**Who needs it**
- A packaging integrator that leases packing cells to contract packers. Robots move between sites, change products weekly and get knocked by jammed cartons.
- It needs a ceiling-hung five-axis delta robot that picks wrapped goods from a belt, turns them and lays them on their side in cartons.

**Work**
- Payload 3 kg with gripper, centred up to 40 mm below the tool face.
- Work circle 1,200 mm across, with a 25 mm lift everywhere in it.
- Pick plane at most 1,100 mm below the mounting frame.
- 120 cycles a minute with 1 kg, over 25 mm up, 305 mm across, 25 mm down and back. 3 kg may run slower.
- Tool turns ±180° and tilts ±90°. Repeatability 0.1 mm.

**Fit**
- At most 120 kg. The fixed body stays inside a 1,000 mm circle.
- The customer drills the frame to suit.
- Existing grippers use four M4 or four M3 screws on a 21 mm circle round a 6 mm pin.
- The existing control cabinet takes 220 V, 3.9 kVA. Its power cable has an M25 gland, its signal cable an M20.

**Hard use**
- Dry indoor halls, IP40, two shifts a day.
- Nothing drops when power fails, and positions survive unplugging and transport.
- A runaway arm is stopped mechanically.
- Two fitters change a damaged head on site within an hour and restore zero without measuring equipment.

**Business**
- 200 a year. A mid-priced machine: cost matters, but a stopped line costs the customer more.
- The maker is a small machine builder. Dedicated tooling must pay back within three years' output, and assembly is by hand with one hoist.

**Design reasoning**

**What 120 cycles a minute asks**

One way takes 0.25 s. I give the 305 mm crossing 0.21 s of it. A smooth sine-shaped move then peaks at 2π × 0.305 / 0.21² = 43 m/s² and 2.9 m/s. I allow 2.7 kg for the head, 1 kg for the lower half of the rods and 1 kg of goods: 4.7 kg × 43 = 202 N. Every gram on the head is paid for twice a cycle, while the fixed body may be heavy.

**Rods long enough for the rim**

At the rim a rod leans sideways by asin(600/rod length). A 700 mm rod would lean 59°, too much for an open ball socket. A 950 mm rod would put the pick plane about 180 mm lower and break the 1,100 mm limit. At 800 mm the lean is 48.6°, inside the joint's 50°.

With 350 mm arms and shoulders 170 mm from the centre, the rim needs 28° up and 82.9° down when the tool face is 987 mm below the frame. The travel is 35° up and 83° down. The full circle is usable over about 40 mm of height, enough for the 25 mm lift but little more.

**Turning and tilting without shafts from above**

A telescopic shaft from the base would lean 44° at the rim and stretch from 617 to 861 mm, and two axes need two. I put both motors on the head instead: 100 W each, 0.5 kg each. The rotate motor stands on the platform above a 50:1 strain wave unit. The tilt motor lies below and drives a flat 80:1 unit. At 6,000 rpm they give 720 and 450°/s.

Both units are rated at 5.4 N m. The load hangs 48 + 40 = 88 mm below the tilt axis, so 3 kg may see 5.4 / (3 × 0.088) = 20 m/s² rms, gravity included. With 1 kg it is 61 m/s². That is why 3 kg runs slower.

**Shoulder drives in line with their axes**

Near the centre, with the arms level, an arm turns 2.0 rad for each metre of sideways travel. The leading arm then needs 202 / (1.5 × 2.0) = 67 N m for the head. I estimate 30 N m more for rotor and arm and 5 N m for weight: about 100 N m peak at 333°/s.

A 1 kW servo gives 3.18 N m at 3,000 rpm. Through a 31:1 planetary gearbox that is 93 N m after losses, at 580°/s, with 210 N m peak. A bevel gearbox would let the motor point inward, but adds a stage with its own play. In line, motor and gearbox reach 304 mm from the arm's plane, and the body with its covers fits a circle of about 900 mm.

The gearbox carrier bears the arm directly, without a further shoulder bearing. Whether its taper rollers take the tilting moment of the skewed rods at the rim has to be worked out.

**An iron body, light limbs**

The base is one grey iron casting with 9 mm walls: a bowl with three legs and a cable duct. In aluminium it would weigh a little over a third as much, but iron is over half as stiff again and damps better, and the mass limit allows it. One sand core forms the cable room. A 32 mm rib inside each leg feeds the thick gearbox seat while the iron freezes.

The arms are sand cast A356, heat treated, with an 18 mm web between pockets. With 5.5 mm flanges I would expect 51 MPa at the belly lug with 1 kg at 6 g on the rim, against a fatigue limit near 55, and a cracked arm could drop the head. So the flanges are 10 mm thick along the pocket at the lug. The section there is 34% stiffer sideways and 13% upward for it, which leaves between 51 / 1.34 = 38 and 51 / 1.13 = 45 MPa. That is still thin and must be tested, together with the 5.5 mm flanges further out, which carry up to two thirds of the moment. The extra 36 g an arm costs each shoulder drive 0.1 N m.

Rod tubes are carbon fibre, 19 × 16 mm and 80 g each. The same tube in aluminium weighs 147 g. Platform, tilt housing and bracket are milled from 6061-T6, because 200 a year does not pay for moulds.

**Ball joints that come apart by hand**

Twelve hardened 20 mm balls run dry in acetal rings that cover half the ball. Closed joints would not part under a pull, but each would need dismantling in a head change. Here two springs draw each rod pair together. Each is stretched 11 mm at about 12 N/mm, so with a little initial tension it pulls some 140 N. The springs hang on links that pivot on the rods' axes. These pivots stay 100 mm apart at any skew, so a skewed parallelogram does not stretch the springs.

The cups reach the ball's equator, so they cannot be relied on to release in a crash. The drives' following-error trip has to protect the head; its threshold has to be worked out, then tried against jammed cartons.

**Stopping a runaway**

A steel block in a rubber sleeve sits on each leg, and a lug on the arm meets it 2° past either software limit. The rubber is 20 mm thick where it is struck. I estimate up to 46 kN in a runaway at full speed and torque. That exceeds the gearbox's emergency torque, so sleeve, ball joints and gearbox are checked after one. As the brake holds the arm only through the gearbox, the sleeve must be softer and thicker; how far it must give to spare the teeth has to be worked out. The longer give would swing the elbow into the customer's frame, which its rod ends reach at 40° up (350 × sin 40° + 18 = 243 mm above the shoulder axes, the frame being at 242), so the base's mounting pads must be taller too; the pick plane has 113 mm to spare.

**Cables across moving joints**

The cabinet's two cables end in a cast hood that is itself the plug. The robot carries the pins and the hood the live sockets. Shoulder cables run inside the casting and the pods to plugs with different keys. Four thin cables follow the third arm to M12 couplings on its rods.

The tilt motor's two leads must cross the rotate axis. The reducer has no bore for a slip ring, so they run round it as coils of 2.75 turns at radii of 41 and 48 mm. A full turn takes these to 30 and 35 mm, or to 64 and 75 mm.

A lithium cell behind a small cover in the duct is there to keep the encoders' turn counts while the robot is unplugged. For that, each of its wires is crimped together with an encoder's battery wire into one pin of the robot's own insert.

**Covers**

Each drive sits in two 3 mm ABS shells. At 600 of each a year I expect the moulds to pay back, and the lower shell comes off without the upper. A strip of stainless mesh, bent into a U and glued inside the lower shell, lies behind its vents.

**Assembly, service and zero**

The base hangs on a stand and takes stops, gearboxes, motors and arms, then the harness and junction box. The heaviest of these is the gearbox, at 5 kg, so one hoist is enough: it lifts the base and the finished robot. The head is built on a bench. It waits on a stand while each rod pair is set on its four balls and its springs are hooked in. The pods close last.

To change a head, the fitters part four couplings, cut the ties, unhook six springs and lift off the rods. Gauge pins of 8, 4 and 3 mm through reamed holes restore zero on shoulders, rotate and tilt. The shoulder pin sits at 72 mm radius, so 0.02 mm of play there becomes 0.1 mm at the elbow.

**Check against the brief**

- Payload 3 kg at 40 mm: the tilt drive allows it up to 20 m/s² rms; the hold of the open ball joints at that pace is to be tested.
- 1,200 mm circle with 25 mm lift: met, with 0.1° of shoulder travel left at the lowest plane.
- Pick plane: met, 987 mm.
- 120 cycles with 1 kg: the torque suffices near the centre, with about 100 of 210 N m at peak and 100 / √2 = 71 of 93 N m rms; the rim is to be tested, and with it the hold of the ball joints, which the skewed rods pull open there.
- Turn and tilt: met, ±360° and ±90°.
- Repeatability 0.1 mm: missed whenever the load changes sides, because the gearbox's 3 arcmin of play is then 0.31 mm at the elbow and, with all three arms shifting, up to 2 × 0.31 / (0.35 × 1.5 × 2.0) = 0.59 mm at the tool. Planetary gearboxes hardly come below 1 arcmin, so the shoulders need dearer, play-free ones, such as strain wave units; their ratio, life and seats in the legs have to be worked out, and what the other joints add is to be tested.
- Mass: met, 107 of 120 kg. Body circle: met, about 900 of 1,000 mm.
- Gripper pattern: met, four M4 and four M3 threads on a 21 mm circle round a 6 mm hole. Cable glands: met, holes of 25.3 mm for the M25 and 20.3 mm for the M20.
- Supply: 220 V met. The motors' 3.2 kW leaves little of the 3.9 kVA for losses if all run at full output, so the draw in the cycle is to be tested.
- IP40: missed at the wrist. The hole through which each wrist adapter's set screw is tightened is 4 mm wide and open, where IP40 allows 1 mm; a rubber plug must close it. The pods are closed: their vents are nearly 7 mm wide at the bend, where IP40 allows 1 mm, so the mesh that closes them from within has 0.8 mm openings; how warm the motors run behind it is to be tested.
- Holding without power: met. Each shoulder brake holds 3.2 × 31 = 99 N m; head, rods and 3 kg hung on one level arm need 26 N m, and the rim and the arm's own weight add far less than the margin. The wrist motors have brakes too.
- Positions kept when unplugged: to be tested. The cell's wires meet the encoders' at the robot's own pins, as bridges in the hood would open with the plug.
- Runaway stop: missed. A blow of up to 46 kN can break the gearbox's teeth, through which the brake holds the arm. The sleeve's give, and with it the pads' height, have to be worked out, and the stop then tested.
- Head change within an hour: to be tested. Zero without measuring equipment: met by the pins.
- Two-shift wear of the dry sockets, and bending life of the wrist cables and their coils: to be tested.
- Price and tooling payback: not costed.

I have yet to put the softer stop sleeves, the taller pads, the play-free gearboxes and the plugs for the wrist adapters into the model that follows. All four hold up its release.

design.py (build123d, millimetres) builds the pieces and their assembly, and ends with product, the parts list, where each made piece names the folder of its shop programs. Its other words: bodies: what moves as one, the first standing still; joins: how the copies of a body hold; joints: a tree, each at 0 in the pose drawn; loops: pins that close a linkage; couples: gears, screws, belts and cables; springs: their two ends; cables: drawn only; order: each copy with the way it comes from, and how far; show: about six seconds of the product at work; stands: false if it is held, hung or bolted down; mounted: what a wall, door or bench holds; yearly: how many are made in a year; spec: the ratings, loads, sizes and flows of such a product; drives: what moves each axis; tools: tool points with their payload. Part 1 of 3:

FILE: design.py
"""Five-axis ceiling delta robot, 3 kg, 1,200 mm span."""

import functools
import math
from bisect import bisect
from itertools import accumulate, pairwise

from build123d import *


# ---------------------------------------------------------------- axes
SHOULDER_R = 170  # centre line to shoulder axis
ARM_L = 350  # shoulder axis to elbow balls
ROD_L = 800  # ball to ball
BALL_SPAN = 100  # between the two balls of a pair
PLATFORM_R = 60  # axis 4 to the platform balls
TILT_DROP = 80  # platform balls to axis 5
TOOL_DROP = 48  # axis 5 to the tool face
WRIST_ANGLE = 30  # where axis 5 points
ARM_UP, ARM_DOWN, ROTATE_RANGE, TILT_RANGE = 35, 83, 360, 90
ROD_SKEW, ROD_SWING, ELBOW_FOLD, ELBOW_OPEN = 50, 50, 32, 110  # of the ball joints, from the pose with the arms level
SHOULDER_RATIO, ROTATE_RATIO, TILT_RATIO = 31, 50, 80
SECTORS = (0, 120, 240)
ROD_RUN = SHOULDER_R + ARM_L - PLATFORM_R
PLATFORM_DROP = math.sqrt(ROD_L**2 - ROD_RUN**2)
SHOULDER_Z = PLATFORM_DROP + TILT_DROP + TOOL_DROP  # with the arms level, the tool face is at z = 0

# ---------------------------------------------------------------- screws
CLEAR = {3: 3.4, 4: 4.5, 5: 5.5, 6: 6.6, 10: 11}
PITCH = {3: 0.5, 4: 0.7, 5: 0.8, 6: 1, 8: 1.25, 10: 1.5, 16: 2}
CAP_HEAD = {3: (5.5, 2.5), 4: (7, 3), 5: (8.5, 4), 6: (10, 5), 10: (16, 8)}  # ISO 4762: head, key
BUTTON_HEAD = {3: (5.7, 1.65, 2), 4: (7.6, 2.2, 2.5), 5: (9.5, 2.75, 3)}  # ISO 7380: head, height, key
LEAD_IN, FIT = 0.5, 0.03  # a pilot's chamfer, and what it is under its bore
EDGE_BREAK = 0.4  # on the open cut edges of base and arms; the smaller pieces are tumbled
REAM_STOCK, REAM_RUN_OUT = 0.2, 0.6
THREAD_DEPTH = {3: 8, 4: 9, 5: 10, 10: 20}  # of blind holes in the castings

# ---------------------------------------------------------------- base: heights from the shoulder axes
CAST_DRAFT, CAST_WALL, CAST_STOCK = 1, 9, 3
CEILING_Z, DECK_Z, PARTING_Z, RIM_Z = 242, 231, 215, 200
DECK_T = 11
RIM_R, RIM_SHORT, RIM_LONG, RIM_CORNER, RIM_EDGE = 310, -13, 180, 35, 9  # the two sides of a notch, from the centre line
NOTCH_ANGLE, NOTCH_CORNER = 15, 30
BOWL_INSET, BOWL_R, BOWL_CORNER, BOWL_EDGE = 18, 287, 18, 8
BOWL = [(BOWL_R, 178), (250, 159), (205, 139), (165, 125), (125, 111), (90, 92), (62, 71)]  # radius, height
PAD_OUT, PAD_ALONG, PAD_W, PAD_L, PAD_CORNER, PAD_BLEND = 162, -158, 60, 91, 7, 4
WIRE_HOLE, WIRE_HOLE_OUT, WIRE_HOLE_PITCH = 6, 24, 46  # through each pad's lip, for a safety wire
MOUNT_M, MOUNT_PITCH, MOUNT_DEPTH, MOUNT_DOWEL, MOUNT_DOWEL_DEPTH = 16, 54, 26, 10, 14
ACCESS_D, ACCESS_COVER_D, ACCESS_PCD, ACCESS_T, ACCESS_SCREWS, ACCESS_RING_T = 236, 280, 260, 2, 6, 20
LEG_R, LEG_BACK, LEG_FACE, LEG_EDGE, LEG_BLEND, RIM_BLEND, DUCT_BLEND = 83, 27, 85, 7, 5, 3, 4
LEDGE_Z, CORBEL_X, CORBEL_Z = 82, 118, 102
WINDOW_R, WINDOW_TOP, WINDOW_CORNER = 64, 62, 15
FEED_RIB, FEED_RIB_EDGE, FEED_RIB_RISE = 32, 6, (20, 85)  # inside each leg's outer corner, from the gearbox's seat up to a riser on the deck
SEAT_X, SEAT_D = 41, 121
BACK_FACE, BACK_D = 30, 172  # the machined back of a leg
GROMMET_Z, GROMMET_D, GROMMET_BORE, GROMMET_FACE, GROMMET_L, GROMMET_SPOT, GROMMET_SLIT = 103, 25, 10, 27, 9, 32, 0.3  # its bore grips the four wrist cables
EARTH_Z, EARTH_BOSS, LUG_T = 92, 14, 0.8
LUGS, TOOTHED = {3: (5.7, 3.2, 15, 4.3), 4: (8, 4.3, 17, 4.8), 5: (9.5, 5.3, 18, 4.8)}, {3: (6, 0.4), 4: (8, 0.5), 5: (10, 0.6)}  # ring, hole, reach, barrel; washer and its thickness
DUCT_ANGLE, DUCT_SIDE, DUCT_Z, DUCT_ROOT, DUCT_FACE = -30, -117, 170, 160, 303
DUCT_W, DUCT_H, DUCT_CORNER, DUCT_MARGIN = 142, 108, 14, 2
MOUTH_W, MOUTH_H, MOUTH_L = 114, 82, 14  # it clears the tips of the hood's screws
LID_X, LID_Z, LID_W, LID_H, LID_CORNER, LID_SCREWS = 266, 163, 68, 59, 4, (58, 50)  # seat of the battery cover
LID_T, LID_GAP, LID_BOSS_D, LID_BOSS_L, LID_THREAD, HATCH, HATCH_DEPTH = 2.5, 0.4, 7, 6, 5.3, (62, 40), 20

# ---------------------------------------------------------------- junction box
BOX_PLATE_T, BOX_PLATE_CORNER, BOX_SCREWS = 5, 12, (123, 90)
HOOD_W, HOOD_H, HOOD_L, HOOD_WALL, HOOD_EDGE, HOOD_CORNER = 115, 80, 76, 4, 1.5, 4
HOOD_NOTCH, HOOD_NOTCH_R, HOOD_FOOT, HOOD_FOOT_RIM, HOOD_SCREWS, HOOD_SPOT = 11, 5, 15, 0.3, (103, 69), 9.5
HOOD_STOCK, SHELF_X, SHELF_T, SHELF_FILLET, SHELF_POCKET = 2, 34, 8, 3, (86, 70.5, 3)  # the shelves that carry the plug's inserts
HOOD_EARTH, HOOD_EARTH_TURN, HOOD_EARTH_BOSS, HOOD_EARTH_Z, HOOD_EARTH_DEPTH = (17, -20), 190, 12, 63, 8
HOOD_HOLES = [(-12, -10, 25.3), (20, 14, 20.3)]  # for the power cable's M25 gland and the encoder cable's M20
INSERT_Y, INSERT_BODY, INSERT_EARS, INSERT_SCREWS = 17.5, (64, 34), (83.5, 34), (77.5, 27)  # heavy-duty insert, size 16 B
INSERT_EAR_T, INSERT_TAIL, INSERT_GAP, INSERT_SHROUD, INSERT_FLOOR, PIN_L = 2, 16, 21, 19, 5, 10  # the gap lies between the ears of a mated pair
POWER_POLES, ENCODER_POLES, POLE_FIELD = (8, 4, 2.5), (10, 4, 1.6), (54, 26)  # columns, rows and pin
SHELF_Z = INSERT_GAP + INSERT_EAR_T - BOX_PLATE_T
BOARD_W, BOARD_H, BOARD_T, BOARD_CORNER, BOARD_HOLE, BOARD_SCREWS = 60, 38, 1.6, 2, 3.2, (51, 29)
CELL_PEG, CELL_PEGS, BOARD_PLUG_Y, BOARD_PLUG_H = 2.64, (23.25, 6), -13.5, 7  # Keystone 2460 holder and JST XH socket

# ---------------------------------------------------------------- pods: x along the shoulder axis
SEAM_Z, POD_WALL, POD_DRAFT, POD_FILLET = -11, 3, 1.5, 1.6
UPPER_ROWS = [(85, 71, 80, 5), (160, 71, 80, 5), (245, 68, 81, 4.5), (295, 62, 80, 3.8), (330, 54, 73, 3.4), (365, 43, 59, 3.2), (415, 33, 43, 3.2)]  # x, half width, height, fullness
LOWER_ROWS = [(85, 70, 152, 2.1), (160, 70, 157, 2.1), (240, 67, 155, 2.1), (265, 65, 142, 2.1), (295, 61, 124, 2.1), (330, 53, 102, 2.1), (365, 42, 78, 2.1), (414, 32, 55, 2.1)]
POD_NOSE, POD_NOSE_POWER = 23, 2.3  # the cap that closes the last row
THROAT = [(LEG_FACE, LEG_R), (98, 90), (112, 102), (127, 123), (138, 147), (150, 168)]  # x, radius: the lower shell swells out of the leg
POD_FLANGE_T, POD_FLANGE_TOP, POD_FLANGE_CORNER = 5, 81, 4
POD_SCREW_Y, UPPER_SCREW_Z, LOWER_SCREW_Z = 75, 74, -19
SEAM_SCREWS = [(137, -64.5), (137, 64.5), (301, -54.5), (301, 54.5), (408, 0)]
GROOVE_R, GROOVE_FLOOR, POD_BOSS_D, INSERT_D, INSERT_L = 7, 3, 9, 5, 6
VENT = [(171, -29), (157.5, -43), (183.3, -117.5), (186, -117), (165, -44), (172.5, -30.5)]  # x, z of the first chevron
VENT_PITCH, VENTS, VENT_ROOT = 38.5, 3, 28
MESH_X, MESH_TOP, MESH_T, MESH_GAP = (154, 268), -22, 0.6, 0.02  # wire mesh behind the vents, drawn as a plain sheet

# ---------------------------------------------------------------- shoulder drive: z along the shoulder axis
OUTPUT_Z, OUTPUT_D, OUTPUT_PCD, OUTPUT_BORE = 11, 63, 50, 31.5  # ISO 9409-1-50-7-M6
GEAR_PILOT, GEAR_FLANGE, GEAR_FLANGE_T, GEAR_PCD, GEAR_SCREWS, GEAR_BODY, GEAR_END = 90, 118, 7, 109, 8, 96, 100
ADAPTER_D, ADAPTER_L, ADAPTER_BORE, ADAPTER_PCD, ADAPTER_FOOT, ADAPTER_COUNTERBORE, ADAPTER_KEYHOLE = 102, 36, 54, 84, 12, 9.5, 10
MOTOR_FRAME, MOTOR_PILOT, MOTOR_PILOT_L, MOTOR_PCD, MOTOR_SHAFT, MOTOR_SHAFT_L, MOTOR_FLANGE_T = 80, 70, 3, 90, 19, 35, 8  # 80 frame
MOTOR_L, BRAKE_L, ENCODER_L, MOTOR_THREAD = 108, 36, 24, 14
SOCKET_Y, SOCKET_X, POWER_SOCKET_Z, ENCODER_SOCKET_Z, PLUG_M, PLUG_THREAD, PLUG_L = 51, 13, 84, 138, 17, 8, 36
POWER_KEY, ENCODER_KEY = 90, 210  # where each plug has its keyway, so that neither enters the other's socket
COLLET_D, COLLET_Z, COLLET_L, COLLET_SCREW, COLLET_SEAT, COLLET_ANGLE = 44, 108, 14, 14, 6, 205
MOTOR_Z = GEAR_END + ADAPTER_L

# ---------------------------------------------------------------- upper arm
ARM_T, ARM_WEB, ARM_FLANGE, LUG_FLANGE, ARM_DRAFT, HUB_R, NOSE_R = 30, 18, 5.5, 10, 1.5, 40, 12  # the flange is thicker along the belly's lug
ARM_BACK, ARM_BELLY = (185, 38.5), (176, -4)  # crowns of the two arcs: along the arm, above its centre line
ARM_POCKETS, ARM_POCKET_CORNER, ARM_POCKET_FILLET = [(60, 185), (195, 326)], 4, 2.5
ARM_STOCK, HUB_DOWEL_D, HUB_DOWEL_L, HUB_DOWEL_DEPTH = 2, 6, 22, 7
HUB_BORE, HUB_BORE_LEAN, HUB_SEAT_D, HUB_SEAT_Z, HUB_WASHER_D, HUB_WASHER_T = 30, 0.5, 65, -5, 64, 3
CROSS_L, CROSS_D, CROSS_END_D, NOSE_L = 56, 21, 19, 34
CLIP_AT = [(-50, -8), (-190, 5)]  # cable clips on the arm's far side

# ---------------------------------------------------------------- shoulder stop: angles about the shoulder axis
LUG_RING, LUG_SPAN, LUG_Z, LUG_CORNER, BELLY_LUG_FACE = (54, 84), 18, 27, 3, 210
LUG_HEEL, LUG_KNEE, LUG_TOE, LUG_TOE_W, LUG_BLEND = (42, 230), 74, (118, 185.4), 3, 70  # the belly's lug runs out along the flange, from heel to toe (radius and angle)
LUG_COVES, LUG_COVE_AT, LUG_COVE_SINK = (12, 25), 78, 0.3  # from that lug's top down to the flank, toward hub and elbow; the outer one clears the rim of the leg's machined back
TAIL_ROOT, TAIL_TIP = (-44, 70), (-6, 22)  # from the middle of the tail's lug
STOP_RING, STOP_WALL, STOP_SPAN, STOP_PAD, STOP_L, STOP_CORNER, STOP_OVER = (54, 89), 4, 66, 20, 25, 3, 2  # the last: degrees past each software limit
STOP_LIP, STOP_HEAD_T, STOP_M, STOP_SCREWS, STOP_COUNTERBORE, STOP_GRIP = 1.5, 3, 10, [(73, -10), (73, 10)], 17, 17.5
STOP_ANGLE = BELLY_LUG_FACE + ARM_DOWN + STOP_OVER + STOP_SPAN / 2
LUG_ANGLES = BELLY_LUG_FACE - LUG_SPAN / 2, STOP_ANGLE + STOP_SPAN / 2 + STOP_OVER + ARM_UP + LUG_SPAN / 2

# ---------------------------------------------------------------- mastering: with an axis at zero, a gauge pin passes its two reamed holes
ARM_ZERO_D, ARM_ZERO_R, ARM_ZERO_DEPTH = 8, 72, 9  # through the arm's tail into the leg
ROTATE_ZERO_D, ROTATE_ZERO, ROTATE_ZERO_DEPTH = 4, (32.5, 25), 8  # radius and angle; through the platform into the tilt housing
TILT_ZERO_D, TILT_ZERO_R = 3, 24  # through the bracket into the housing's wall

# ---------------------------------------------------------------- ball joints and rods
BALL_D, BALL_NECK, NECK_FILLET, STUD_AF, STUD_COLLAR, STUD_HEX_L = 20, 8.5, 1.5, 13, 14.6, 9
STUD_M, STUD_PILOT, STUD_PILOT_L, STUD_L, STUD_THREAD, STUD_RELIEF = 8, 9, 4, 17, 19, (6.2, 2.5)
STUD_REACH = (BALL_SPAN - CROSS_L) / 2
DOME_R, SHANK_D, SHANK_L, SCARF, SCARF_FILLET = 18, 25, 71, (18, 42), 6
TUBE_D, TUBE_BORE, SPIGOT_L, SPIGOT_BORE, BOND_GAP = 19, 16, 25, 12, 0.1
LINER_D, LINER_L, LINER_EYE, LINER_LEAD, LINER_PRESS, BALL_PLAY, POLE_D, POLE_DEPTH = 24, 8, 13, 0.6, 0.08, 0.03, 14, 11
LINER_BARB, BARB_AT, BARB_L, BARB_GROOVE = 0.3, 1.3, 1.2, (24.8, 1.2, 1.5)  # the groove: diameter, depth of its top, width
PIVOT_AT, PIVOT_D, PIVOT_L, PIVOT_PRESS = 47, 5, 35, 0.03
FLATS_AF, FLATS_L, FLATS_RUN_OUT = 23.6, 12, 5  # the seats of the yoke's bushes
LINK_L, LINK_W, LINK_T, LINK_GAP = 27, 10, 3, 26
BUSH_D, BUSH_FLANGE, BUSH_FLANGE_T, BUSH_PLAY = 6, 10, 1, 0.04
SPRING_PIN_D, SPRING_GROOVE, SPRING_PIN_THREAD = 6, (4.5, 3), 6.5
SPRING_D, SPRING_WIRE, SPRING_COILS, SPRING_FREE = 19, 2.5, 7, 44.5  # it pulls with 140 N, and with 260 N while a socket is lifted over its ball
HOOK_R, HOOK_TIP = 4, 1  # reduced, open hooks
SPRING_L = BALL_SPAN - 2 * LINK_L + SPRING_GROOVE[0] + 2 * SPRING_WIRE  # over the hooks

# ---------------------------------------------------------------- platform and wrist
PLATFORM_T, BAR_W, BAR_EDGE, PLATFORM_WAIST = 20, 20, 8, 40
PLATFORM_WINDOW, PLATFORM_WINDOW_R = (38, 14), 41
WRIST_FRAME, WRIST_L, WRIST_CAP_L, WRIST_FLANGE_T = 40, 80, 20, 5
WRIST_PILOT, WRIST_PILOT_L, WRIST_PCD, WRIST_SHAFT, WRIST_SHAFT_L, WRIST_FLAT = 30, 2.5, 46, 8, 25, 3.5  # 40 frame
WRIST_D, WRIST_RING_PCD, WRIST_ADAPTER_L, WRIST_ADAPTER_FOOT, WRIST_SCALLOP = 56, 48, 12, 5, 6.6
WRIST_SPIGOT, WRIST_SPIGOT_L, WRIST_BORE, SET_SCREW_Z, SET_SCREW_L, SET_SCREW_HOLE = 36, 2, 22, -7, 4, 4
WAVE_HUB_D, WAVE_HUB_Z = 16, -3.5
REDUCER_NOSE, REDUCER_OUT, REDUCER_OUT_PCD, REDUCER_OUT_DEPTH = 40, 30, 22, 6
WRIST_DOWEL_D, WRIST_DOWEL_L, WRIST_DOWEL_ANGLE, WRIST_DOWEL_DEPTH = 4, 8, 30, 4.3  # half of it stands in the reducer's flange
ROTATE_D, ROTATE_SINK, ROTATE_L, ROTATE_NOSE_L = 54, 6, 28, 3
TILT_L, TILT_NOSE_L, OUTPUT_PROUD, OUTPUT_SINK = 12, 8, 2.5, 1.5
TILT_MOTOR_X = 2  # the tilt motor's face, from axis 4
HOUSING_T, HOUSING_R = 8, 22
HOUSING_EAR, HOUSING_CLIP = 10, (-12, 22)  # the corner that carries the clip of the tilt motor's leads
BRACKET_T, BRACKET_W, TOOL_T, BRACKET_KNEE, BRACKET_GUSSET = 12, 36, 8, 17, 8
TOOL_D, TOOL_BOSS, TOOL_PCD, TOOL_THREADS, TOOL_PILOT = 34, 1.5, 21, {4: 0, 3: 45}, 6  # four of each thread, from that angle on
PLATFORM_EARTH, PLATFORM_EARTH_DEPTH, HOUSING_EARTH = (34, 182), 8, (18, 21)  # radius and angle; x and y; their seats are masked from the anodising
GRIP_T, GRIP_SQUEEZE, GRIP_SLIT, GRIP_HOLE, GRIP_HOLES = 8, 0.6, 1.2, 4.5, [(-11, 3), (-11, -3)]  # for the tilt motor's leads
ROTATE_MOTOR_Z = PLATFORM_T / 2 + WRIST_ADAPTER_L
ROTATE_TOP = ROTATE_SINK - PLATFORM_T / 2
ROTATE_OUT_Z = ROTATE_TOP - ROTATE_L - ROTATE_NOSE_L - OUTPUT_PROUD
HOUSING_TOP = ROTATE_OUT_Z + OUTPUT_SINK
HOUSING_X = TILT_MOTOR_X + WRIST_ADAPTER_L + TILT_L
TILT_OUT_X = HOUSING_X + TILT_NOSE_L + OUTPUT_PROUD
BRACKET_X = TILT_OUT_X - OUTPUT_SINK

# ---------------------------------------------------------------- wiring
POWER_CABLE, ENCODER_CABLE, WRIST_CABLE, BATTERY_LEAD, EARTH_WIRE, BOND_WIRE, CABLE_BEND = 8, 5, 4.8, 4, 3.4, 1.9, 3.3  # diameters; the least bend, in diameters
CLIP_D, WRIST_CLIP_D, CLIP_W, CLIP_T, CLIP_FOOT, CLIP_TAIL = 11, 9.5, 10, 1.2, 8, 5  # the foot reaches from the loop to the screw
TIES_AT, TIE_ANGLE = (130, 385, 660), -45
COUPLING_AT, COUPLING_D, COUPLING_L, COUPLING_M, COUPLING_THREAD, COUPLING_TIES = 530, 15, 42, 12, 8, 21
POWER_LANE, ENCODER_LANE, EARTH_LANE, WRIST_LANES = -10, 21, (29, -24), (-9, -1)  # in the duct, from its centre line
SHOULDER_LANES = [[(-24, [(-24, -90)]), (28, [(28, -120)])], [(21, [(21, -215)]), (19, [(19, -215)])], [(9, [(9, -290)]), (9, [(9, -290)])]]  # for each leg, power and encoder: place in the insert, turn in the bowl
BOWL_TURN, LEG_WAY, LEG_DOWN, WRIST_DOWN = 85, (38, 48), (52, 59), 72  # where cables turn toward a leg, and where they run down it
SHOULDER_LOOP, CLIP_LEAD, TIE_LEAD = [(-170, GROMMET_Z), (-116, 90), (-116, 6)], 25, 25
ELBOW_WAY, ELBOW_LOOP = [(-500, 36), (-556, 22), (-552, -32)], (25, -42)
WRIST_LEADS = [[[(30, -134, 66), (0, -104, 84), (0, -92, 138), (10, -46, 134), (20, -34, 88)], [(30, -122, 80), (26, -80, 68), (78, -58, 44), (106, -42, 76), (76, -36, 97)]],  # each has slack for the rim of the work zone
               [[(-34, -134, 62), (-16, -76, 98), (-11, -27, 88), (-11, -27, 45)], [(-72, -112, 68), (-54, -70, 84), (-11, -34, 76), (-11, -34, 45)]]]
COIL_R, COIL_START, COIL_CORNERS, COIL_STEP, COIL_LEVELS, COIL_FAST = (41, 48), 155, 23, 45, (-20, -33.5), 12  # a full turn either way takes the radii to 30 and 35, or to 64 and 75, under the rod ends' domes
TILT_LEADS = [[(-51, 32, -51)], [(-66, 40, -50), (-72, 24, -35)]]
EARTH_TAILS, HOOD_EARTH_WAY, BATTERY_WAY = [[(-24, -19, 27), (-24, -19, 36)], [(-12, 20, -60), (-17, 9, -57)]], (-28, -28), [(-30, -20, -37), (-27, 28, -37), (-27, 28, -16)]
EARTH_BIGHT = [(29, -24, -180), (75, -36, -195)]

# ---------------------------------------------------------------- helpers
UP = (Align.CENTER, Align.CENTER, Align.MIN)
SLOPE = math.tan(math.radians(CAST_DRAFT))


def polar(r, angle):
    return r * math.cos(math.radians(angle)), r * math.sin(math.radians(angle))


def ring(pcd, count, start=0):
    return [polar(pcd / 2, start + k * 360 / count) for k in range(count)]


def corners(w, h, y=0):
    return [(sx * w / 2, y + sy * h / 2) for sx, sy in ((1, 1), (-1, 1), (-1, -1), (1, -1))]


def sector(radii, middle, span, corner, inset=0):
    """A piece of a ring about the origin, with round corners; inset moves its two straight ends in."""
    apex = Vector(-inset / math.sin(math.radians(span / 2)), 0)
    with BuildSketch() as s:
        Circle(radii[1])
        Circle(radii[0], mode=Mode.SUBTRACT)
        Polygon(apex, *(apex + polar(2 * radii[1], 180 + side * span / 2) for side in (-1, 1)), align=None, mode=Mode.INTERSECT)
        fillet(s.vertices(), corner)
    return s.sketch.rotate(Axis.Z, middle - 180)


def turned(*profile):
    """The solid of revolution about z of (radius, z) points."""
    with BuildPart() as p:
        with BuildSketch(Plane.XZ):
            Polygon(*profile, align=None)
        revolve(axis=Axis.Z)
    return p.part


def drilled(places, d, depth, z=0, up=False):
    """The room of holes that start at height z and run down, or up."""
    return [Solid.make_cylinder(d / 2, depth, Plane((x, y, z), z_dir=(0, 0, 1 if up else -1))) for x, y in places]


def core_d(m):
    return round(m - PITCH[m] + 0.01, 1)


def tap_drill_depth(m, depth):
    return depth + 3 * PITCH[m]


def tapped(places, m, depth, z=0, up=False):
    """The room of blind tapped holes: the thread, the core hole three pitches deeper, and the drill's point."""
    r, deep = core_d(m) / 2, tap_drill_depth(m, depth)
    hole = turned((0, 0), (m / 2, 0), (m / 2, -depth), (r, -depth), (r, -deep), (0, -deep - r * math.tan(math.radians(20))))
    return [Pos(x, y, z) * Rot(180 * up, 0, 0) * hole for x, y in places]


def reamed(places, d, depth, z=0, up=False):
    """The room of blind reamed holes, with what the drill leaves under them."""
    r, deep = (d - REAM_STOCK) / 2, depth + REAM_RUN_OUT
    hole = turned((0, 0), (d / 2, 0), (d / 2, -depth), (r, -depth), (r, -deep), (0, -deep - r * math.tan(math.radians(20))))
    return [Pos(x, y, z) * Rot(180 * up, 0, 0) * hole for x, y in places]


def cut(*rooms, at=Location()):
    add([at * r for group in rooms for r in (group if isinstance(group, list) else [group])], mode=Mode.SUBTRACT)


def threads(places, m, start, end, male=False, pitch=None):
    return [{"male": male, "d": m, "pitch": pitch or PITCH[m], "from": [x, y, start], "to": [x, y, end]} for x, y in places]


# Frames. A drive's z runs along its axis toward the motor's rear.
LEGS = [Rot(0, 0, a) * Plane((0, -SHOULDER_R, 0), (0, 1, 0), (1, 0, 0)).location for a in SECTORS]
DUCT = Rot(0, 0, DUCT_ANGLE) * Plane((DUCT_FACE, DUCT_SIDE, DUCT_Z), (0, 1, 0), (1, 0, 0)).location
LID_SEAT = Rot(0, 0, DUCT_ANGLE) * Plane((LID_X, DUCT_SIDE - DUCT_W / 2 + LID_T, LID_Z), (1, 0, 0), (0, -1, 0)).location
PADS = [Rot(0, 0, a + NOTCH_ANGLE) * Pos(PAD_OUT, PAD_ALONG) for a in SECTORS]
MOUNT_HOLES = [tuple((pad * Pos(0, s * MOUNT_PITCH / 2)).position)[:2] for pad in PADS for s in (-1, 1)]
MOUNT_DOWELS = [tuple(pad.position)[:2] for pad in PADS[:2]]
POD_HOLES = [(s * POD_SCREW_Y, z) for z in (UPPER_SCREW_Z, LOWER_SCREW_Z) for s in (-1, 1)]
GEAR_HOLES = ring(GEAR_PCD, GEAR_SCREWS, 180 / GEAR_SCREWS)
HUB_DOWEL, *HUB_HOLES = ring(OUTPUT_PCD, 8, 180)
WIRE_HOLES = [tuple((pad * Pos(WIRE_HOLE_OUT, s * WIRE_HOLE_PITCH / 2)).position)[:2] for pad in PADS for s in (-1, 1)]
STOP_HOLES = [tuple(Vector(hole).rotate(Axis.Z, STOP_ANGLE))[:2] for hole in STOP_SCREWS]
ARM_ZERO = polar(ARM_ZERO_R, LUG_ANGLES[1])


# ================================================================ base
def lobes(radius, inset, corner, notch_corner):
    """The plan of rim or bowl: a disc with a notch over each arm."""
    short, long, far = RIM_SHORT + inset, RIM_LONG - inset, 2 * RIM_R
    (nx, ny), (tx, ty) = polar(1, NOTCH_ANGLE + 240), polar(1, NOTCH_ANGLE + 150)
    root = (short, (long - nx * short) / ny)
    with BuildSketch() as plan:
        Circle(radius)
        with PolarLocations(0, 3):
            Polygon(root, (root[0] + far * tx, root[1] + far * ty), (-far, -far), (short, -far), align=None, mode=Mode.SUBTRACT)
        fillet([v for v in plan.vertices() if math.hypot(v.X, v.Y) > radius - 1], corner)
        fillet([v for v in plan.vertices() if math.hypot(v.X, v.Y) < 200], notch_corner)
    return plan.sketch


def dish(wall=0):
    """The bowl's underside, turned about the centre line."""
    curve = [(r - 0.45 * wall, z + 0.9 * wall) for r, z in BOWL]
    rise = (curve[0][1] - curve[1][1]) / (curve[0][0] - curve[1][0])
    edge = (RIM_R, curve[0][1] + (RIM_R - curve[0][0]) * rise)
    with BuildPart() as p:
        with BuildSketch(Plane.XZ):
            with BuildLine():
                Spline(edge, *curve)
                Polyline(curve[-1], (0, curve[-1][1]), (0, DECK_Z), (RIM_R, DECK_Z), edge)
            make_face()
        revolve(axis=Axis.Z)
    return p.part.rotate(Axis.Z, 75)


def drafted(plan, z0, z1):
    """A plan carried from height z0 to z1, leaning in by the casting's draft."""
    start = Pos(0, 0, z0) * plan.face()
    return Solid.extrude_taper(start if start.normal_at().Z * (z1 - z0) > 0 else -start, Vector(0, 0, z1 - z0), CAST_DRAFT)


def leg_outline(top):
    """A leg seen along its shoulder axis."""
    foot, lean = polar(LEG_R, -CAST_DRAFT), (top + LEG_R * SLOPE) * SLOPE
    with BuildSketch() as outline:
        with BuildLine():
            ThreePointArc(foot, (0, -LEG_R), (-foot[0], foot[1]))
            Polyline((-foot[0], foot[1]), (-foot[0] - lean, top), (foot[0] + lean, top), foot)
        make_face()
    return outline.sketch


def leg():
    """A leg as cast, with stock on the pod's face and the corbel above it."""
    top, face, knee = RIM_Z + 5, LEG_FACE + CAST_STOCK - 1, LEDGE_Z + 1
    with BuildPart() as p:
        with BuildSketch(Plane.XZ):
            Polygon((LEG_BACK + LEG_R * SLOPE, -LEG_R - 1), (face, -LEG_R - 1), (face + (knee + LEG_R) * SLOPE, knee), (CORBEL_X, CORBEL_Z),
                    (CORBEL_X + (top - CORBEL_Z) * SLOPE, top), (LEG_BACK - top * SLOPE, top), align=None)
        extrude(amount=2 * LEG_R, both=True)
        extrude(Plane.YZ * leg_outline(top), amount=2 * CORBEL_X, mode=Mode.INTERSECT)
        back = p.faces().sort_by(Axis.X)[0].edges().filter_by(lambda e: e.center().Z < top - 1)
        front = p.edges().filter_by(lambda e: e.center().X > CORBEL_X and CORBEL_Z + 1 < e.center().Z < top - 1)
        fillet([*back, *front], LEG_EDGE)
    return Pos(0, -SHOULDER_R) * p.part


def duct():
    """The cable duct that carries the junction box, as cast."""
    w, top, bottom = DUCT_W / 2, DUCT_H / 2, -DUCT_H / 2
    part, lean = PARTING_Z - DUCT_Z, (PARTING_Z - DUCT_Z + DUCT_H / 2) * SLOPE
    with BuildPart() as p:
        with BuildSketch(Plane.XY.offset(DUCT_ROOT - DUCT_FACE)) as section:
            Polygon((w + lean / 2, part), (w + lean / 3, top), (-w - lean / 3, top), (-w - lean / 2, part), (lean / 2 - w, bottom), (w - lean / 2, bottom), align=None)
            fillet(section.vertices().group_by(Axis.Y)[0], DUCT_CORNER)
            fillet(section.vertices().group_by(Axis.Y)[-1], top - part - 0.5)
        extrude(amount=DUCT_FACE - DUCT_ROOT + 2 * CAST_STOCK, dir=(0, 0, 1))
        with BuildSketch(Plane.YZ):
            Polygon((bottom - 1, CAST_STOCK - 1), (part, CAST_STOCK - 1 + lean), (top + 1, CAST_STOCK - 1), (top + 1, 20), (bottom - 1, 20), align=None)
        extrude(amount=DUCT_W, both=True, mode=Mode.SUBTRACT)
    return DUCT * p.part


@functools.cache
def base_skin():
    """The outside of the casting, with its machining stock."""
    with BuildPart() as bowl:
        add(drafted(lobes(BOWL_R + 0.3, BOWL_INSET - 0.3, BOWL_CORNER, NOTCH_CORNER + BOWL_INSET), RIM_Z + 8, BOWL[-1][1] - 5))
        add(dish(), mode=Mode.INTERSECT)
        fillet(bowl.faces().filter_by(GeomType.REVOLUTION).edges(), BOWL_EDGE)
    with BuildSketch() as pads:
        with Locations(*PADS):
            RectangleRounded(PAD_W, PAD_L, PAD_CORNER)
    with BuildPart() as rim:
        plan = lobes(RIM_R, 0, RIM_CORNER, NOTCH_CORNER)
        add(drafted(plan, PARTING_Z, RIM_Z))
        fillet(rim.edges().group_by(Axis.Z)[0], RIM_EDGE)
        with BuildSketch() as deck:  # the pads' lips blend into the rim
            add([plan, pads.sketch])
            fillet([v for v in deck.vertices() if all(v.distance_to(w) > 0.1 for w in (*plan.vertices(), *pads.vertices()))], PAD_BLEND)
        add(drafted(deck.sketch, PARTING_Z, DECK_Z))
    with BuildPart() as p:
        add(bowl.part)
        with PolarLocations(0, 3):
            add(leg())
        fillet(p.edges(Select.NEW), LEG_BLEND)
        add(rim.part)
        fillet(p.edges(Select.NEW), RIM_BLEND)
        add(duct())
        fillet(p.edges(Select.NEW), DUCT_BLEND)
        add([drafted(pad, PARTING_Z, CEILING_Z + CAST_STOCK) for pad in pads.faces()])
    return p.part


def feed_rib():
    """It feeds the thick foot of a leg while the iron freezes, and ties the leg to the deck."""
    (start, full), outer, inner = FEED_RIB_RISE, -LEG_R, FEED_RIB - LEG_R
    with BuildPart() as p:
        with BuildSketch(Plane.YZ.offset(LEG_BACK)):
            Polygon((outer, start), (-WINDOW_R - 2, start), (inner, full), (inner, DECK_Z), (outer, DECK_Z), align=None)
        extrude(amount=FEED_RIB)
        fillet(p.edges().filter_by(Axis.Z), FEED_RIB_EDGE)
    return Pos(0, -SHOULDER_R) * p.part


@functools.cache
def base_room():
    """The hollow of the casting: bowl, legs and duct, out to the faces that they open in."""
    roof, back = DECK_Z - DECK_T, LEG_BACK + CAST_WALL
    seat, front, wide = SEAT_X + CAST_STOCK, LEG_FACE - CAST_WALL, LEG_R - CAST_WALL + 2
    with BuildPart() as shaft:
        with BuildSketch(Plane.XZ):
            Polygon((seat, 0), (front, 0), (front, LEDGE_Z + 5), (CORBEL_X - CAST_WALL, CORBEL_Z + 6), (CORBEL_X - CAST_WALL, RIM_Z - 5), (back - 2, RIM_Z - 5), (back, LEDGE_Z), (seat, WINDOW_R + 4), align=None)
        extrude(amount=LEG_R, both=True)
        with BuildSketch(Plane.YZ):
            Polygon((WINDOW_R, 0), (WINDOW_R + 3, LEDGE_Z + 3), (wide, CORBEL_Z + 5), (wide, roof), (-wide, roof), (-wide, CORBEL_Z + 5), (-WINDOW_R - 3, LEDGE_Z + 3), (-WINDOW_R, 0), align=None)
        extrude(amount=2 * CORBEL_X, mode=Mode.INTERSECT)
        with BuildSketch(Plane.YZ.offset(seat)) as window:
            with BuildLine():
                ThreePointArc((-WINDOW_R, 0), (0, -WINDOW_R), (WINDOW_R, 0))
                Polyline((WINDOW_R, 0), (WINDOW_R, WINDOW_TOP), (-WINDOW_R, WINDOW_TOP), (-WINDOW_R, 0))
            make_face()
            fillet(window.vertices().group_by(Axis.Y)[-1], WINDOW_CORNER)
        extrude(amount=LEG_FACE + 4 * CAST_STOCK - seat, dir=(1, 0, 0))
    with BuildPart() as passage:
        with BuildSketch(Plane.XY.offset(-MOUTH_L)):
            RectangleRounded(DUCT_W - 2 * CAST_WALL, DUCT_H - 2 * CAST_WALL, CAST_WALL)
        extrude(amount=DUCT_ROOT - DUCT_FACE - MOUTH_L)
        split(bisect_by=Plane(DUCT.inverse() * Plane.YZ.offset(front - 8).location))  # it ends in the first leg
        with BuildSketch(Plane.XY.offset(-MOUTH_L)):
            RectangleRounded(MOUTH_W, MOUTH_H, CAST_WALL)
        extrude(amount=MOUTH_L + 3 * CAST_STOCK)
    with BuildPart() as p:
        extrude(lobes(BOWL_R - CAST_WALL, BOWL_INSET + CAST_WALL, BOWL_CORNER - CAST_WALL, NOTCH_CORNER + BOWL_INSET + CAST_WALL), amount=roof, dir=(0, 0, 1))
        add(dish(CAST_WALL), mode=Mode.INTERSECT)
        with Locations(*[pad * Pos(10, 0, RIM_Z - 4) for pad in PADS]):  # iron under the mounting threads
            Box(PAD_W + 10, PAD_L, 40, align=UP, mode=Mode.SUBTRACT)
        with Locations((0, 0, DECK_Z - ACCESS_RING_T)):
            Cylinder(ACCESS_COVER_D / 2, ACCESS_RING_T, align=UP, mode=Mode.SUBTRACT)
        with Locations((0, 0, RIM_Z)):
            Cylinder(ACCESS_D / 2, CEILING_Z - RIM_Z, align=UP)
        Cylinder(EARTH_BOSS / 2, EARTH_Z + CAST_STOCK - 1, align=UP, mode=Mode.SUBTRACT)
        with PolarLocations(0, 3):
            add(Pos(0, -SHOULDER_R) * shaft.part)
        add(DUCT * passage.part)
        with PolarLocations(0, 3):
            add(feed_rib(), mode=Mode.SUBTRACT)
    return p.part


@functools.cache
def make_base():
    with BuildPart() as p:
        add(base_skin())
        add(base_room(), mode=Mode.SUBTRACT)
        # ceiling face, access opening and earth point
        with Locations((0, 0, CEILING_Z)):
            Box(3 * RIM_R, 3 * RIM_R, 10, align=UP, mode=Mode.SUBTRACT)
        cut(tapped(MOUNT_HOLES, MOUNT_M, MOUNT_DEPTH, CEILING_Z), reamed(MOUNT_DOWELS, MOUNT_DOWEL, MOUNT_DOWEL_DEPTH, CEILING_Z),
            drilled([(0, 0)], ACCESS_COVER_D + 1, 5, DECK_Z - ACCESS_T, up=True), drilled(ring(ACCESS_PCD, ACCESS_SCREWS), 5, ACCESS_RING_T + 1, DECK_Z),
            drilled([(0, 0)], EARTH_BOSS + 2, 5, EARTH_Z, up=True), tapped([(0, 0)], 5, THREAD_DEPTH[5], EARTH_Z))
        cut(drilled(WIRE_HOLES, WIRE_HOLE, CEILING_Z - PARTING_Z, CEILING_Z))
        for place in LEGS:  # pod face, gearbox seat, and the back with the stop's threads and the zero hole
            cut(Pos(0, LEDGE_Z - LEG_R - 5, LEG_FACE) * Box(2 * LEG_R + 20, 2 * LEG_R + 10, 10, align=UP, mode=Mode.PRIVATE),
                drilled([(0, 0)], SEAT_D, 10, SEAT_X, up=True), drilled([(0, 0)], GEAR_PILOT, 20, SEAT_X),
                turned((0, SEAT_X), (GEAR_PILOT / 2 + LEAD_IN, SEAT_X), (GEAR_PILOT / 2, SEAT_X - LEAD_IN), (0, SEAT_X - LEAD_IN)),
                drilled(GEAR_HOLES, 5, 20, SEAT_X), tapped(POD_HOLES, 4, THREAD_DEPTH[4], LEG_FACE),
                drilled([(0, 0)], BACK_D, 8, BACK_FACE), tapped(STOP_HOLES, STOP_M, THREAD_DEPTH[STOP_M], BACK_FACE, up=True), reamed([ARM_ZERO], ARM_ZERO_D, ARM_ZERO_DEPTH, BACK_FACE, up=True), at=place)
        cut(drilled([(0, GROMMET_Z)], GROMMET_SPOT, 8, GROMMET_FACE), drilled([(0, GROMMET_Z)], GROMMET_D, 12, GROMMET_FACE, up=True), at=LEGS[2])
        # the junction box's face, and the battery cover's seat and hatch
        cut(Pos(0, 10) * Box(DUCT_W + 2 * DUCT_MARGIN, DUCT_H + 40, 20, align=UP, mode=Mode.PRIVATE), tapped(corners(*BOX_SCREWS), 4, THREAD_DEPTH[4]), at=DUCT)
        with BuildSketch(Plane(LID_SEAT)):
            RectangleRounded(LID_W, LID_H, LID_CORNER)
        extrude(amount=2 * LID_T, mode=Mode.SUBTRACT)
        with BuildSketch(Plane(LID_SEAT)):
            RectangleRounded(*HATCH, LID_CORNER)
        extrude(amount=-HATCH_DEPTH, mode=Mode.SUBTRACT)
        cut(tapped(corners(*LID_SCREWS), 3, THREAD_DEPTH[3]), at=LID_SEAT)
    return p.part


# ================================================================ pods
def section(x, half, high, n, lean):
    """Half an outline across x, from seam to seam. n: 2 is an ellipse, 5 nearly square. It leans in from the seam, for draft."""
    lean = min(lean * abs(high), 0.6 * half)
    turns = [k * math.pi / 400 for k in range(401)]
    rise = [abs(math.sin(t)) ** (2 / n) if 0 < k < 400 else 0 for k, t in enumerate(turns)]
    fine = [Vector(x, (half - lean * r) * math.copysign(abs(math.cos(t)) ** (2 / n), math.cos(t)), high * r) for t, r in zip(turns, rise)]
    run = [0, *accumulate((b - a).length for a, b in zip(fine, fine[1:]))]
    spots = [(bisect(run, s := run[-1] * k / 20) - 1, s) for k in range(1, 20)]
    points = [fine[0], *(fine[i] + (fine[i + 1] - fine[i]) * ((s - run[i]) / (run[i + 1] - run[i])) for i, s in spots), fine[-1]]
    ways = [Vector(0, -lean, way * high).normalized() * (run[-1] / 20) for way in (1, -1)]
    return Wire([Edge.make_spline(points, ways, parameters=list(range(21)), scale=False), Edge.make_line(fine[-1], fine[0])])


def even(rows, count=36):
    """Rows at even steps, on curves that pass through the given ones and never overshoot them."""
    steps = [math.hypot(b[0] - a[0], max(abs(v - u) for u, v in zip(a[1:3], b[1:3]))) for a, b in zip(rows, rows[1:])]
    rates = [[(v - u) / h for u, v in zip(a, b)] for a, b, h in zip(rows, rows[1:], steps)]
    slopes = [rates[0], *([2 * p * q / (p + q) if p * q > 0 else 0 for p, q in zip(a, b)] for a, b in zip(rates, rates[1:])), rates[-1]]
    out = []
    for i in range(count):
        s, k = i * sum(steps) / (count - 1), 0
        while k < len(steps) - 1 and s > steps[k]:
            s, k = s - steps[k], k + 1
        t, h = s / steps[k], steps[k]
        out.append([(1 + 2 * t) * (1 - t) ** 2 * a + t * (1 - t) ** 2 * h * p + t * t * (3 - 2 * t) * b + t * t * (t - 1) * h * q for a, b, p, q in zip(rows[k], rows[k + 1], slopes[k], slopes[k + 1])])
    return out


@functools.cache
def pod_body(side, wall=0):
    """The solid shape of the upper (1) or lower (-1) shell; with wall, the room inside it, which reaches 1 past the seam and the root."""
    rows, past = UPPER_ROWS if side > 0 else LOWER_ROWS, bool(wall)
    near = [(rows[max(k - 1, 0)], rows[min(k + 1, len(rows) - 1)]) for k in range(len(rows))]
    rows = [(r[0], *(r[i] - wall * math.hypot(1, (b[i] - a[i]) / (b[0] - a[0])) + past * (i == 2) for i in (1, 2)), r[3]) for r, (a, b) in zip(rows, near)]
    x, half, high, n = rows[-1]
    dome = [(x - wall - (POD_NOSE - wall) * f**POD_NOSE_POWER, half * f, high * f, n) for f in (1, 0.9, 0.8, 0.7, 0.6, 0.5, 0.4, 0.3, 0.2, 0.12)]
    rows = even([(rows[0][0] - past, *rows[0][1:]), *rows[1:-1], *dome])
    near = [(rows[max(k - 1, 0)], rows[min(k + 1, len(rows) - 1)]) for k in range(len(rows))]
    leans = [math.tan(math.radians(POD_DRAFT)) * min(math.hypot(1, (b[1] - a[1]) / (b[0] - a[0])), 4) for a, b in near]
    return Pos(0, 0, SEAM_Z - side * past) * Solid.make_loft([section(x, half, side * high, n, lean) for (x, half, high, n), lean in zip(rows, leans)])


def throat(wall=0):
    """The flare by which the lower shell grows out of the leg's half round."""
    curve = [(x + 0.5 * wall, r - wall) for x, r in [(LEG_FACE - 12, LEG_R - 2), *THROAT]]
    far = LOWER_ROWS[-1][0] + 10
    with BuildPart() as p:
        with BuildSketch():
            with BuildLine():
                Spline(*curve)
                Polyline(curve[-1], (far, curve[-1][1]), (far, 0), (curve[0][0], 0), curve[0])
            make_face()
        revolve(axis=Axis.X)
    return p.part.rotate(Axis.X, 90)


def pod_flange(side):
    """The rim that screws to the leg, as a full plate."""
    edge = LEG_R + 0.5
    with BuildPart() as p:
        with BuildSketch(Plane.YZ.offset(LEG_FACE)) as outline:
            if side > 0:
                lean = (POD_FLANGE_TOP - SEAM_Z) * SLOPE
                Polygon((edge, SEAM_Z), (edge - lean, POD_FLANGE_TOP), (lean - edge, POD_FLANGE_TOP), (-edge, SEAM_Z), align=None)
                fillet(outline.vertices().group_by(Axis.Y)[-1], POD_FLANGE_CORNER)
            else:
                Circle(LEG_R - 0.5)
                split(bisect_by=Plane.XZ.offset(-SEAM_Z))
        extrude(amount=POD_FLANGE_T, dir=(1, 0, 0))
        split(bisect_by=Plane((LEG_FACE + POD_FLANGE_T - 0.01, 0, SEAM_Z), z_dir=(-1, 0, -side * 0.7 * SLOPE)))
    return p.part


def pod_screw_holes(side):
    z = UPPER_SCREW_Z if side > 0 else LOWER_SCREW_Z
    return [Solid.make_cylinder(CLEAR[4] / 2, POD_FLANGE_T + 1, Plane((LEG_FACE - 1, s * POD_SCREW_Y, z), z_dir=(1, 0, 0))) for s in (-1, 1)]


def grooves(wall=0):
    """The flutes in which the seam screws sit, open to the outside; with wall, the ribs that they make inside."""
    r, floor = GROOVE_R + wall, SEAM_Z - GROOVE_FLOOR * (not wall)
    with BuildPart() as p:
        with BuildSketch(Plane.XY.offset(floor)):
            for x, y in SEAM_SCREWS:
                out = Vector(0, y).normalized() if y else Vector(1, 0)
                SlotCenterPoint(Vector(x, y) + out * r, (x, y), 2 * r)
        extrude(amount=-130, taper=-0.6)
    return list(p.part.solids())


def bosses():
    """The columns that take the brass inserts, cored right up to the wall."""
    r, seat, high = POD_BOSS_D / 2, INSERT_D / 2, UPPER_ROWS[0][2]
    column = turned((seat, 0), (r, 0), (r + high * 0.55 * SLOPE, high), (seat - high * 0.55 * SLOPE, high), (seat, INSERT_L + 1))
    return [Pos(x, y, SEAM_Z) * column for x, y in SEAM_SCREWS]


def vents(side):
    """The three chevrons of one side, as the blades that form them."""
    with BuildPart() as p:
        with BuildSketch(Plane.XZ.offset(-side * VENT_ROOT)):
            with Locations(*[(k * VENT_PITCH, 0) for k in range(VENTS)]):
                Polygon(*VENT, align=None)
        extrude(amount=LEG_R - VENT_ROOT, dir=(0, side, 0))
    return p.part.solids()


def lower_body(wall=0):
    """The lower shell's body, flared from the leg, with the crease between the two rounded at an even wall."""
    with BuildPart() as p:
        add(pod_body(-1, wall))
        add(throat(wall), mode=Mode.INTERSECT)
        fillet(p.edges().sort_by(lambda e: e.center().Z)[0], POD_FILLET + POD_WALL - wall)
    return p.part


@functools.cache
def shell_outside(side):
    with BuildPart() as p:
        add(pod_body(side) if side > 0 else lower_body())
        add(pod_flange(side))
        fillet(p.edges(Select.NEW).filter_by(lambda e: e.center().X > LEG_FACE + POD_FLANGE_T - 2 and e.length > 2 * POD_FLANGE_T), POD_FILLET)  # the flange's root
        if side < 0:
            cut(grooves())
    return p.part


@functools.cache
def shell_room(side):
    with BuildPart() as p:
        if side > 0:
            add(pod_body(side, POD_WALL))
            cut(bosses())
        else:
            add(lower_body(POD_WALL))
            cut(grooves(POD_WALL - 0.5))
    return p.part


def make_upper_shell():
    with BuildPart() as p:
        add(shell_outside(1))
        cut(shell_room(1))
        cut(pod_screw_holes(1))
    return p.part


def make_lower_shell():
    with BuildPart() as p:
        add(shell_outside(-1))
        cut(shell_room(-1))
        cut([*vents(1), *vents(-1)])
        cut(drilled(SEAM_SCREWS, CLEAR[4], GROOVE_FLOOR + 1, SEAM_Z), pod_screw_holes(-1))
    return p.part


def make_vent_mesh():
    """A strip bent into a U, which lines the lower shell behind the vents of both sides."""
    near, far = MESH_X
    with BuildPart() as p:
        add(pod_body(-1, POD_WALL + MESH_GAP))
        with Locations(((near + far) / 2, 0, MESH_TOP)):
            Box(far - near, 4 * LEG_R, 4 * LEG_R, align=(Align.CENTER, Align.CENTER, Align.MAX), mode=Mode.INTERSECT)
        cut(pod_body(-1, POD_WALL + MESH_GAP + MESH_T))
    return p.part


# ================================================================ covers and junction box
def access_cover_outline():
    with BuildSketch() as s:
        Circle(ACCESS_COVER_D / 2)
        with Locations(*ring(ACCESS_PCD, ACCESS_SCREWS)):
            Circle(CLEAR[5] / 2 + 0.25, mode=Mode.SUBTRACT)
    return s.sketch


def make_access_cover():
    with BuildPart() as p:
        extrude(access_cover_outline(), amount=ACCESS_T)
    return p.part


INSERT_HOLES = [*corners(*INSERT_SCREWS, INSERT_Y), *corners(*INSERT_SCREWS, -INSERT_Y)]


def box_plate_outline():
    with BuildSketch() as s:
        RectangleRounded(DUCT_W, DUCT_H, BOX_PLATE_CORNER)
        RectangleRounded(INSERT_BODY[0] + 1, INSERT_BODY[1] + 2 * INSERT_Y + 1, 2, mode=Mode.SUBTRACT)
        with Locations(*corners(*BOX_SCREWS)):
            Circle(CLEAR[4] / 2 + 0.25, mode=Mode.SUBTRACT)
    return s.sketch


def make_box_plate():
    with BuildPart() as p:
        extrude(box_plate_outline(), amount=BOX_PLATE_T)
        cut(drilled(corners(*HOOD_SCREWS), 5, BOX_PLATE_T, BOX_PLATE_T), drilled(INSERT_HOLES, 3, BOX_PLATE_T, BOX_PLATE_T))
    return p.part

def hood_outline(inset=0):
    with BuildSketch() as s:
        Rectangle(HOOD_W - 2 * inset, HOOD_H - 2 * inset)
        with Locations(*corners(HOOD_W, HOOD_H)):
            RectangleRounded(2 * (HOOD_NOTCH + inset), 2 * (HOOD_NOTCH + inset), HOOD_NOTCH_R, mode=Mode.SUBTRACT)
        fillet([v for v in s.vertices() if abs(v.X) > HOOD_W / 2 - inset - 0.1 or abs(v.Y) > HOOD_H / 2 - inset - 0.1], HOOD_CORNER)
    return s.sketch


def hood_body(wall=0):
    """The hood's outside, or with wall the room in it."""
    top = HOOD_L - wall
    with BuildPart() as p:
        loft([Pos(0, 0, -HOOD_STOCK) * hood_outline(wall), Pos(0, 0, top) * hood_outline(wall + (top + HOOD_STOCK) * SLOPE)], ruled=True)
        fillet(p.edges().group_by(Axis.Z)[-1], HOOD_EDGE)
    return p.part


def hood_blank():
    with BuildPart() as p:
        with BuildSketch(Plane.XY.offset(-HOOD_STOCK)):
            RectangleRounded(HOOD_W + 2 * HOOD_FOOT_RIM, HOOD_H + 2 * HOOD_FOOT_RIM, HOOD_CORNER)
        extrude(amount=HOOD_STOCK + HOOD_FOOT + 1, taper=CAST_DRAFT)
        add(hood_body())
    return p.part


def hood_room():
    """The hollow as cast, with stock on the two shelves and the earth boss."""
    with BuildPart() as shelf:
        with BuildSketch(Plane.XZ) as side:
            top, wall = SHELF_Z + SHELF_T, HOOD_W / 2
            Polygon((SHELF_X, SHELF_Z - HOOD_STOCK), (wall, SHELF_Z - HOOD_STOCK - 1), (wall, top + 1), (SHELF_X, top), align=None)
            fillet(side.vertices().group_by(Axis.X)[0].sort_by(Axis.Y)[-1], SHELF_FILLET)
        extrude(amount=HOOD_H / 2, both=True)
        mirror(about=Plane.YZ)
    with BuildPart() as p:
        add(hood_body(HOOD_WALL))
        cut(shelf.part)
        r, foot = HOOD_EARTH_BOSS / 2, HOOD_EARTH_Z - HOOD_STOCK
        cut(Pos(HOOD_EARTH) * turned((0, foot), (r, foot), (r + 0.5, HOOD_L), (0, HOOD_L)))
    return p.part


def make_box_hood():
    """The plug of the cabinet's cables: it carries their inserts, and its four screws lock it."""
    with BuildPart() as p:
        add(hood_blank())
        cut(hood_room())
        split(bisect_by=Plane.XY)
        with BuildSketch():
            RectangleRounded(*SHELF_POCKET)
        extrude(amount=SHELF_Z, mode=Mode.SUBTRACT)
        cut(drilled(INSERT_HOLES, 3, SHELF_T + 1, SHELF_Z, up=True), drilled([HOOD_EARTH], HOOD_EARTH_BOSS + 2, 5, HOOD_EARTH_Z), tapped([HOOD_EARTH], 4, HOOD_EARTH_DEPTH, HOOD_EARTH_Z, up=True))
        cut(drilled(corners(*HOOD_SCREWS), CLEAR[5], HOOD_FOOT, HOOD_FOOT), drilled(corners(*HOOD_SCREWS), HOOD_SPOT, HOOD_L, HOOD_FOOT, up=True))
        for x, y, d in HOOD_HOLES:
            cut(drilled([(x, y)], d, HOOD_WALL + 1, HOOD_L))
    return p.part


def battery_cover_outline():
    with BuildSketch() as s:
        RectangleRounded(LID_W - 2 * LID_GAP, LID_H - 2 * LID_GAP, LID_CORNER)
    return s.sketch


def make_battery_cover():
    """Its inner face lies at z = 0; the board comes out with it."""
    with BuildPart() as p:
        extrude(battery_cover_outline(), amount=LID_T)
        with BuildSketch():
            with Locations(*corners(*BOARD_SCREWS)):
                Circle(LID_BOSS_D / 2)
        extrude(amount=-LID_BOSS_L)
        cut(drilled(corners(*LID_SCREWS), CLEAR[3], LID_T, LID_T), tapped(corners(*BOARD_SCREWS), 3, LID_THREAD, -LID_BOSS_L, up=True))
    return p.part


def make_battery_board():
    with BuildPart() as p:
        with BuildSketch():
            RectangleRounded(BOARD_W, BOARD_H, BOARD_CORNER)
            with Locations(*corners(*BOARD_SCREWS)):
                Circle(BOARD_HOLE / 2, mode=Mode.SUBTRACT)
            with Locations(*[(s * CELL_PEGS[0], -s * CELL_PEGS[1]) for s in (-1, 1)]):
                Circle(CELL_PEG / 2, mode=Mode.SUBTRACT)
        extrude(amount=BOARD_T)
    return p.part


# ================================================================ shoulder
ADAPTER_HOLES, MOTOR_HOLES = ring(ADAPTER_PCD, 4), ring(MOTOR_PCD, 4, 45)
COLLET_WAY = Pos(0, 0, COLLET_Z + COLLET_L / 2) * Rot(0, 0, COLLET_ANGLE) * Plane((0, COLLET_SCREW, 0), (0, 1, 0), (1, 0, 0)).location


def motor_adapter_profile():
    """Half its section, from the bore's lower end round the outside."""
    r, bore, pilot, c = ADAPTER_D / 2, ADAPTER_BORE / 2, MOTOR_PILOT / 2, LEAD_IN
    spigot, floor = pilot - FIT / 2, ADAPTER_L - MOTOR_PILOT_L - 1
    return [(bore, -MOTOR_PILOT_L), (spigot - c, -MOTOR_PILOT_L), (spigot, c - MOTOR_PILOT_L), (spigot, 0), (r - c, 0), (r, c), (r, ADAPTER_L - c), (r - c, ADAPTER_L),
            (pilot + c, ADAPTER_L), (pilot, ADAPTER_L - c), (pilot, floor), (bore, floor)]


def make_motor_adapter():
    with BuildPart() as p:
        add(turned(*motor_adapter_profile()))
        cut(drilled(ADAPTER_HOLES, CLEAR[5], ADAPTER_FOOT, ADAPTER_FOOT), drilled(ADAPTER_HOLES, ADAPTER_COUNTERBORE, ADAPTER_L, ADAPTER_FOOT, up=True), tapped(MOTOR_HOLES, 6, MOTOR_THREAD, ADAPTER_L))
        cut(drilled([(0, 0)], ADAPTER_KEYHOLE, ADAPTER_D, up=True), at=Pos(0, 0, -GEAR_END) * COLLET_WAY)  # the key's way to the collet
    return p.part


def stop_block_outline(grow=0):
    return sector((STOP_RING[0] + STOP_WALL - grow, STOP_RING[1] - STOP_WALL + grow), 0, STOP_SPAN, STOP_CORNER + grow, STOP_PAD - grow)


def make_stop_block():  # its head keeps the sleeve on
    with BuildPart() as p:
        extrude(stop_block_outline(), amount=STOP_L, dir=(0, 0, 1))
        extrude(Pos(0, 0, STOP_L) * stop_block_outline(STOP_LIP), amount=STOP_HEAD_T, dir=(0, 0, 1))
        cut(drilled(STOP_SCREWS, CLEAR[STOP_M], STOP_GRIP, STOP_GRIP), drilled(STOP_SCREWS, STOP_COUNTERBORE, STOP_L, STOP_GRIP, up=True))
    return p.part


def make_stop_sleeve():  # 90 Shore A
    with BuildPart() as p:
        extrude(sector(STOP_RING, 0, STOP_SPAN, STOP_CORNER) - stop_block_outline(), amount=STOP_L, dir=(0, 0, 1))
    return p.part


def hub_washer_outline():
    with BuildSketch() as s:
        Circle(HUB_WASHER_D / 2)
        Circle(HUB_BORE / 2, mode=Mode.SUBTRACT)
        with Locations(*HUB_HOLES):
            Circle(CLEAR[6] / 2, mode=Mode.SUBTRACT)
    return s.sketch


def make_hub_washer():  # it also keeps the dowel in
    with BuildPart() as p:
        extrude(hub_washer_outline(), amount=HUB_WASHER_T)
    return p.part


# ================================================================ upper arm: it points along -x, z is the shoulder axis
def arm_outline(inset=0):
    hub, nose = HUB_R - inset, NOSE_R - 0.5 - inset
    tip = lambda angle: (polar(nose, angle)[0] - ARM_L, polar(nose, angle)[1])
    with BuildSketch() as s:
        with BuildLine():
            ThreePointArc(polar(hub, 88), (-ARM_BACK[0], ARM_BACK[1] - inset), tip(106))
            ThreePointArc(tip(106), tip(180), tip(281))
            ThreePointArc(tip(281), (-ARM_BELLY[0], ARM_BELLY[1] + inset), polar(hub, 252))
            ThreePointArc(polar(hub, 252), polar(hub, 0), polar(hub, 88))
        make_face()
    return s.sketch
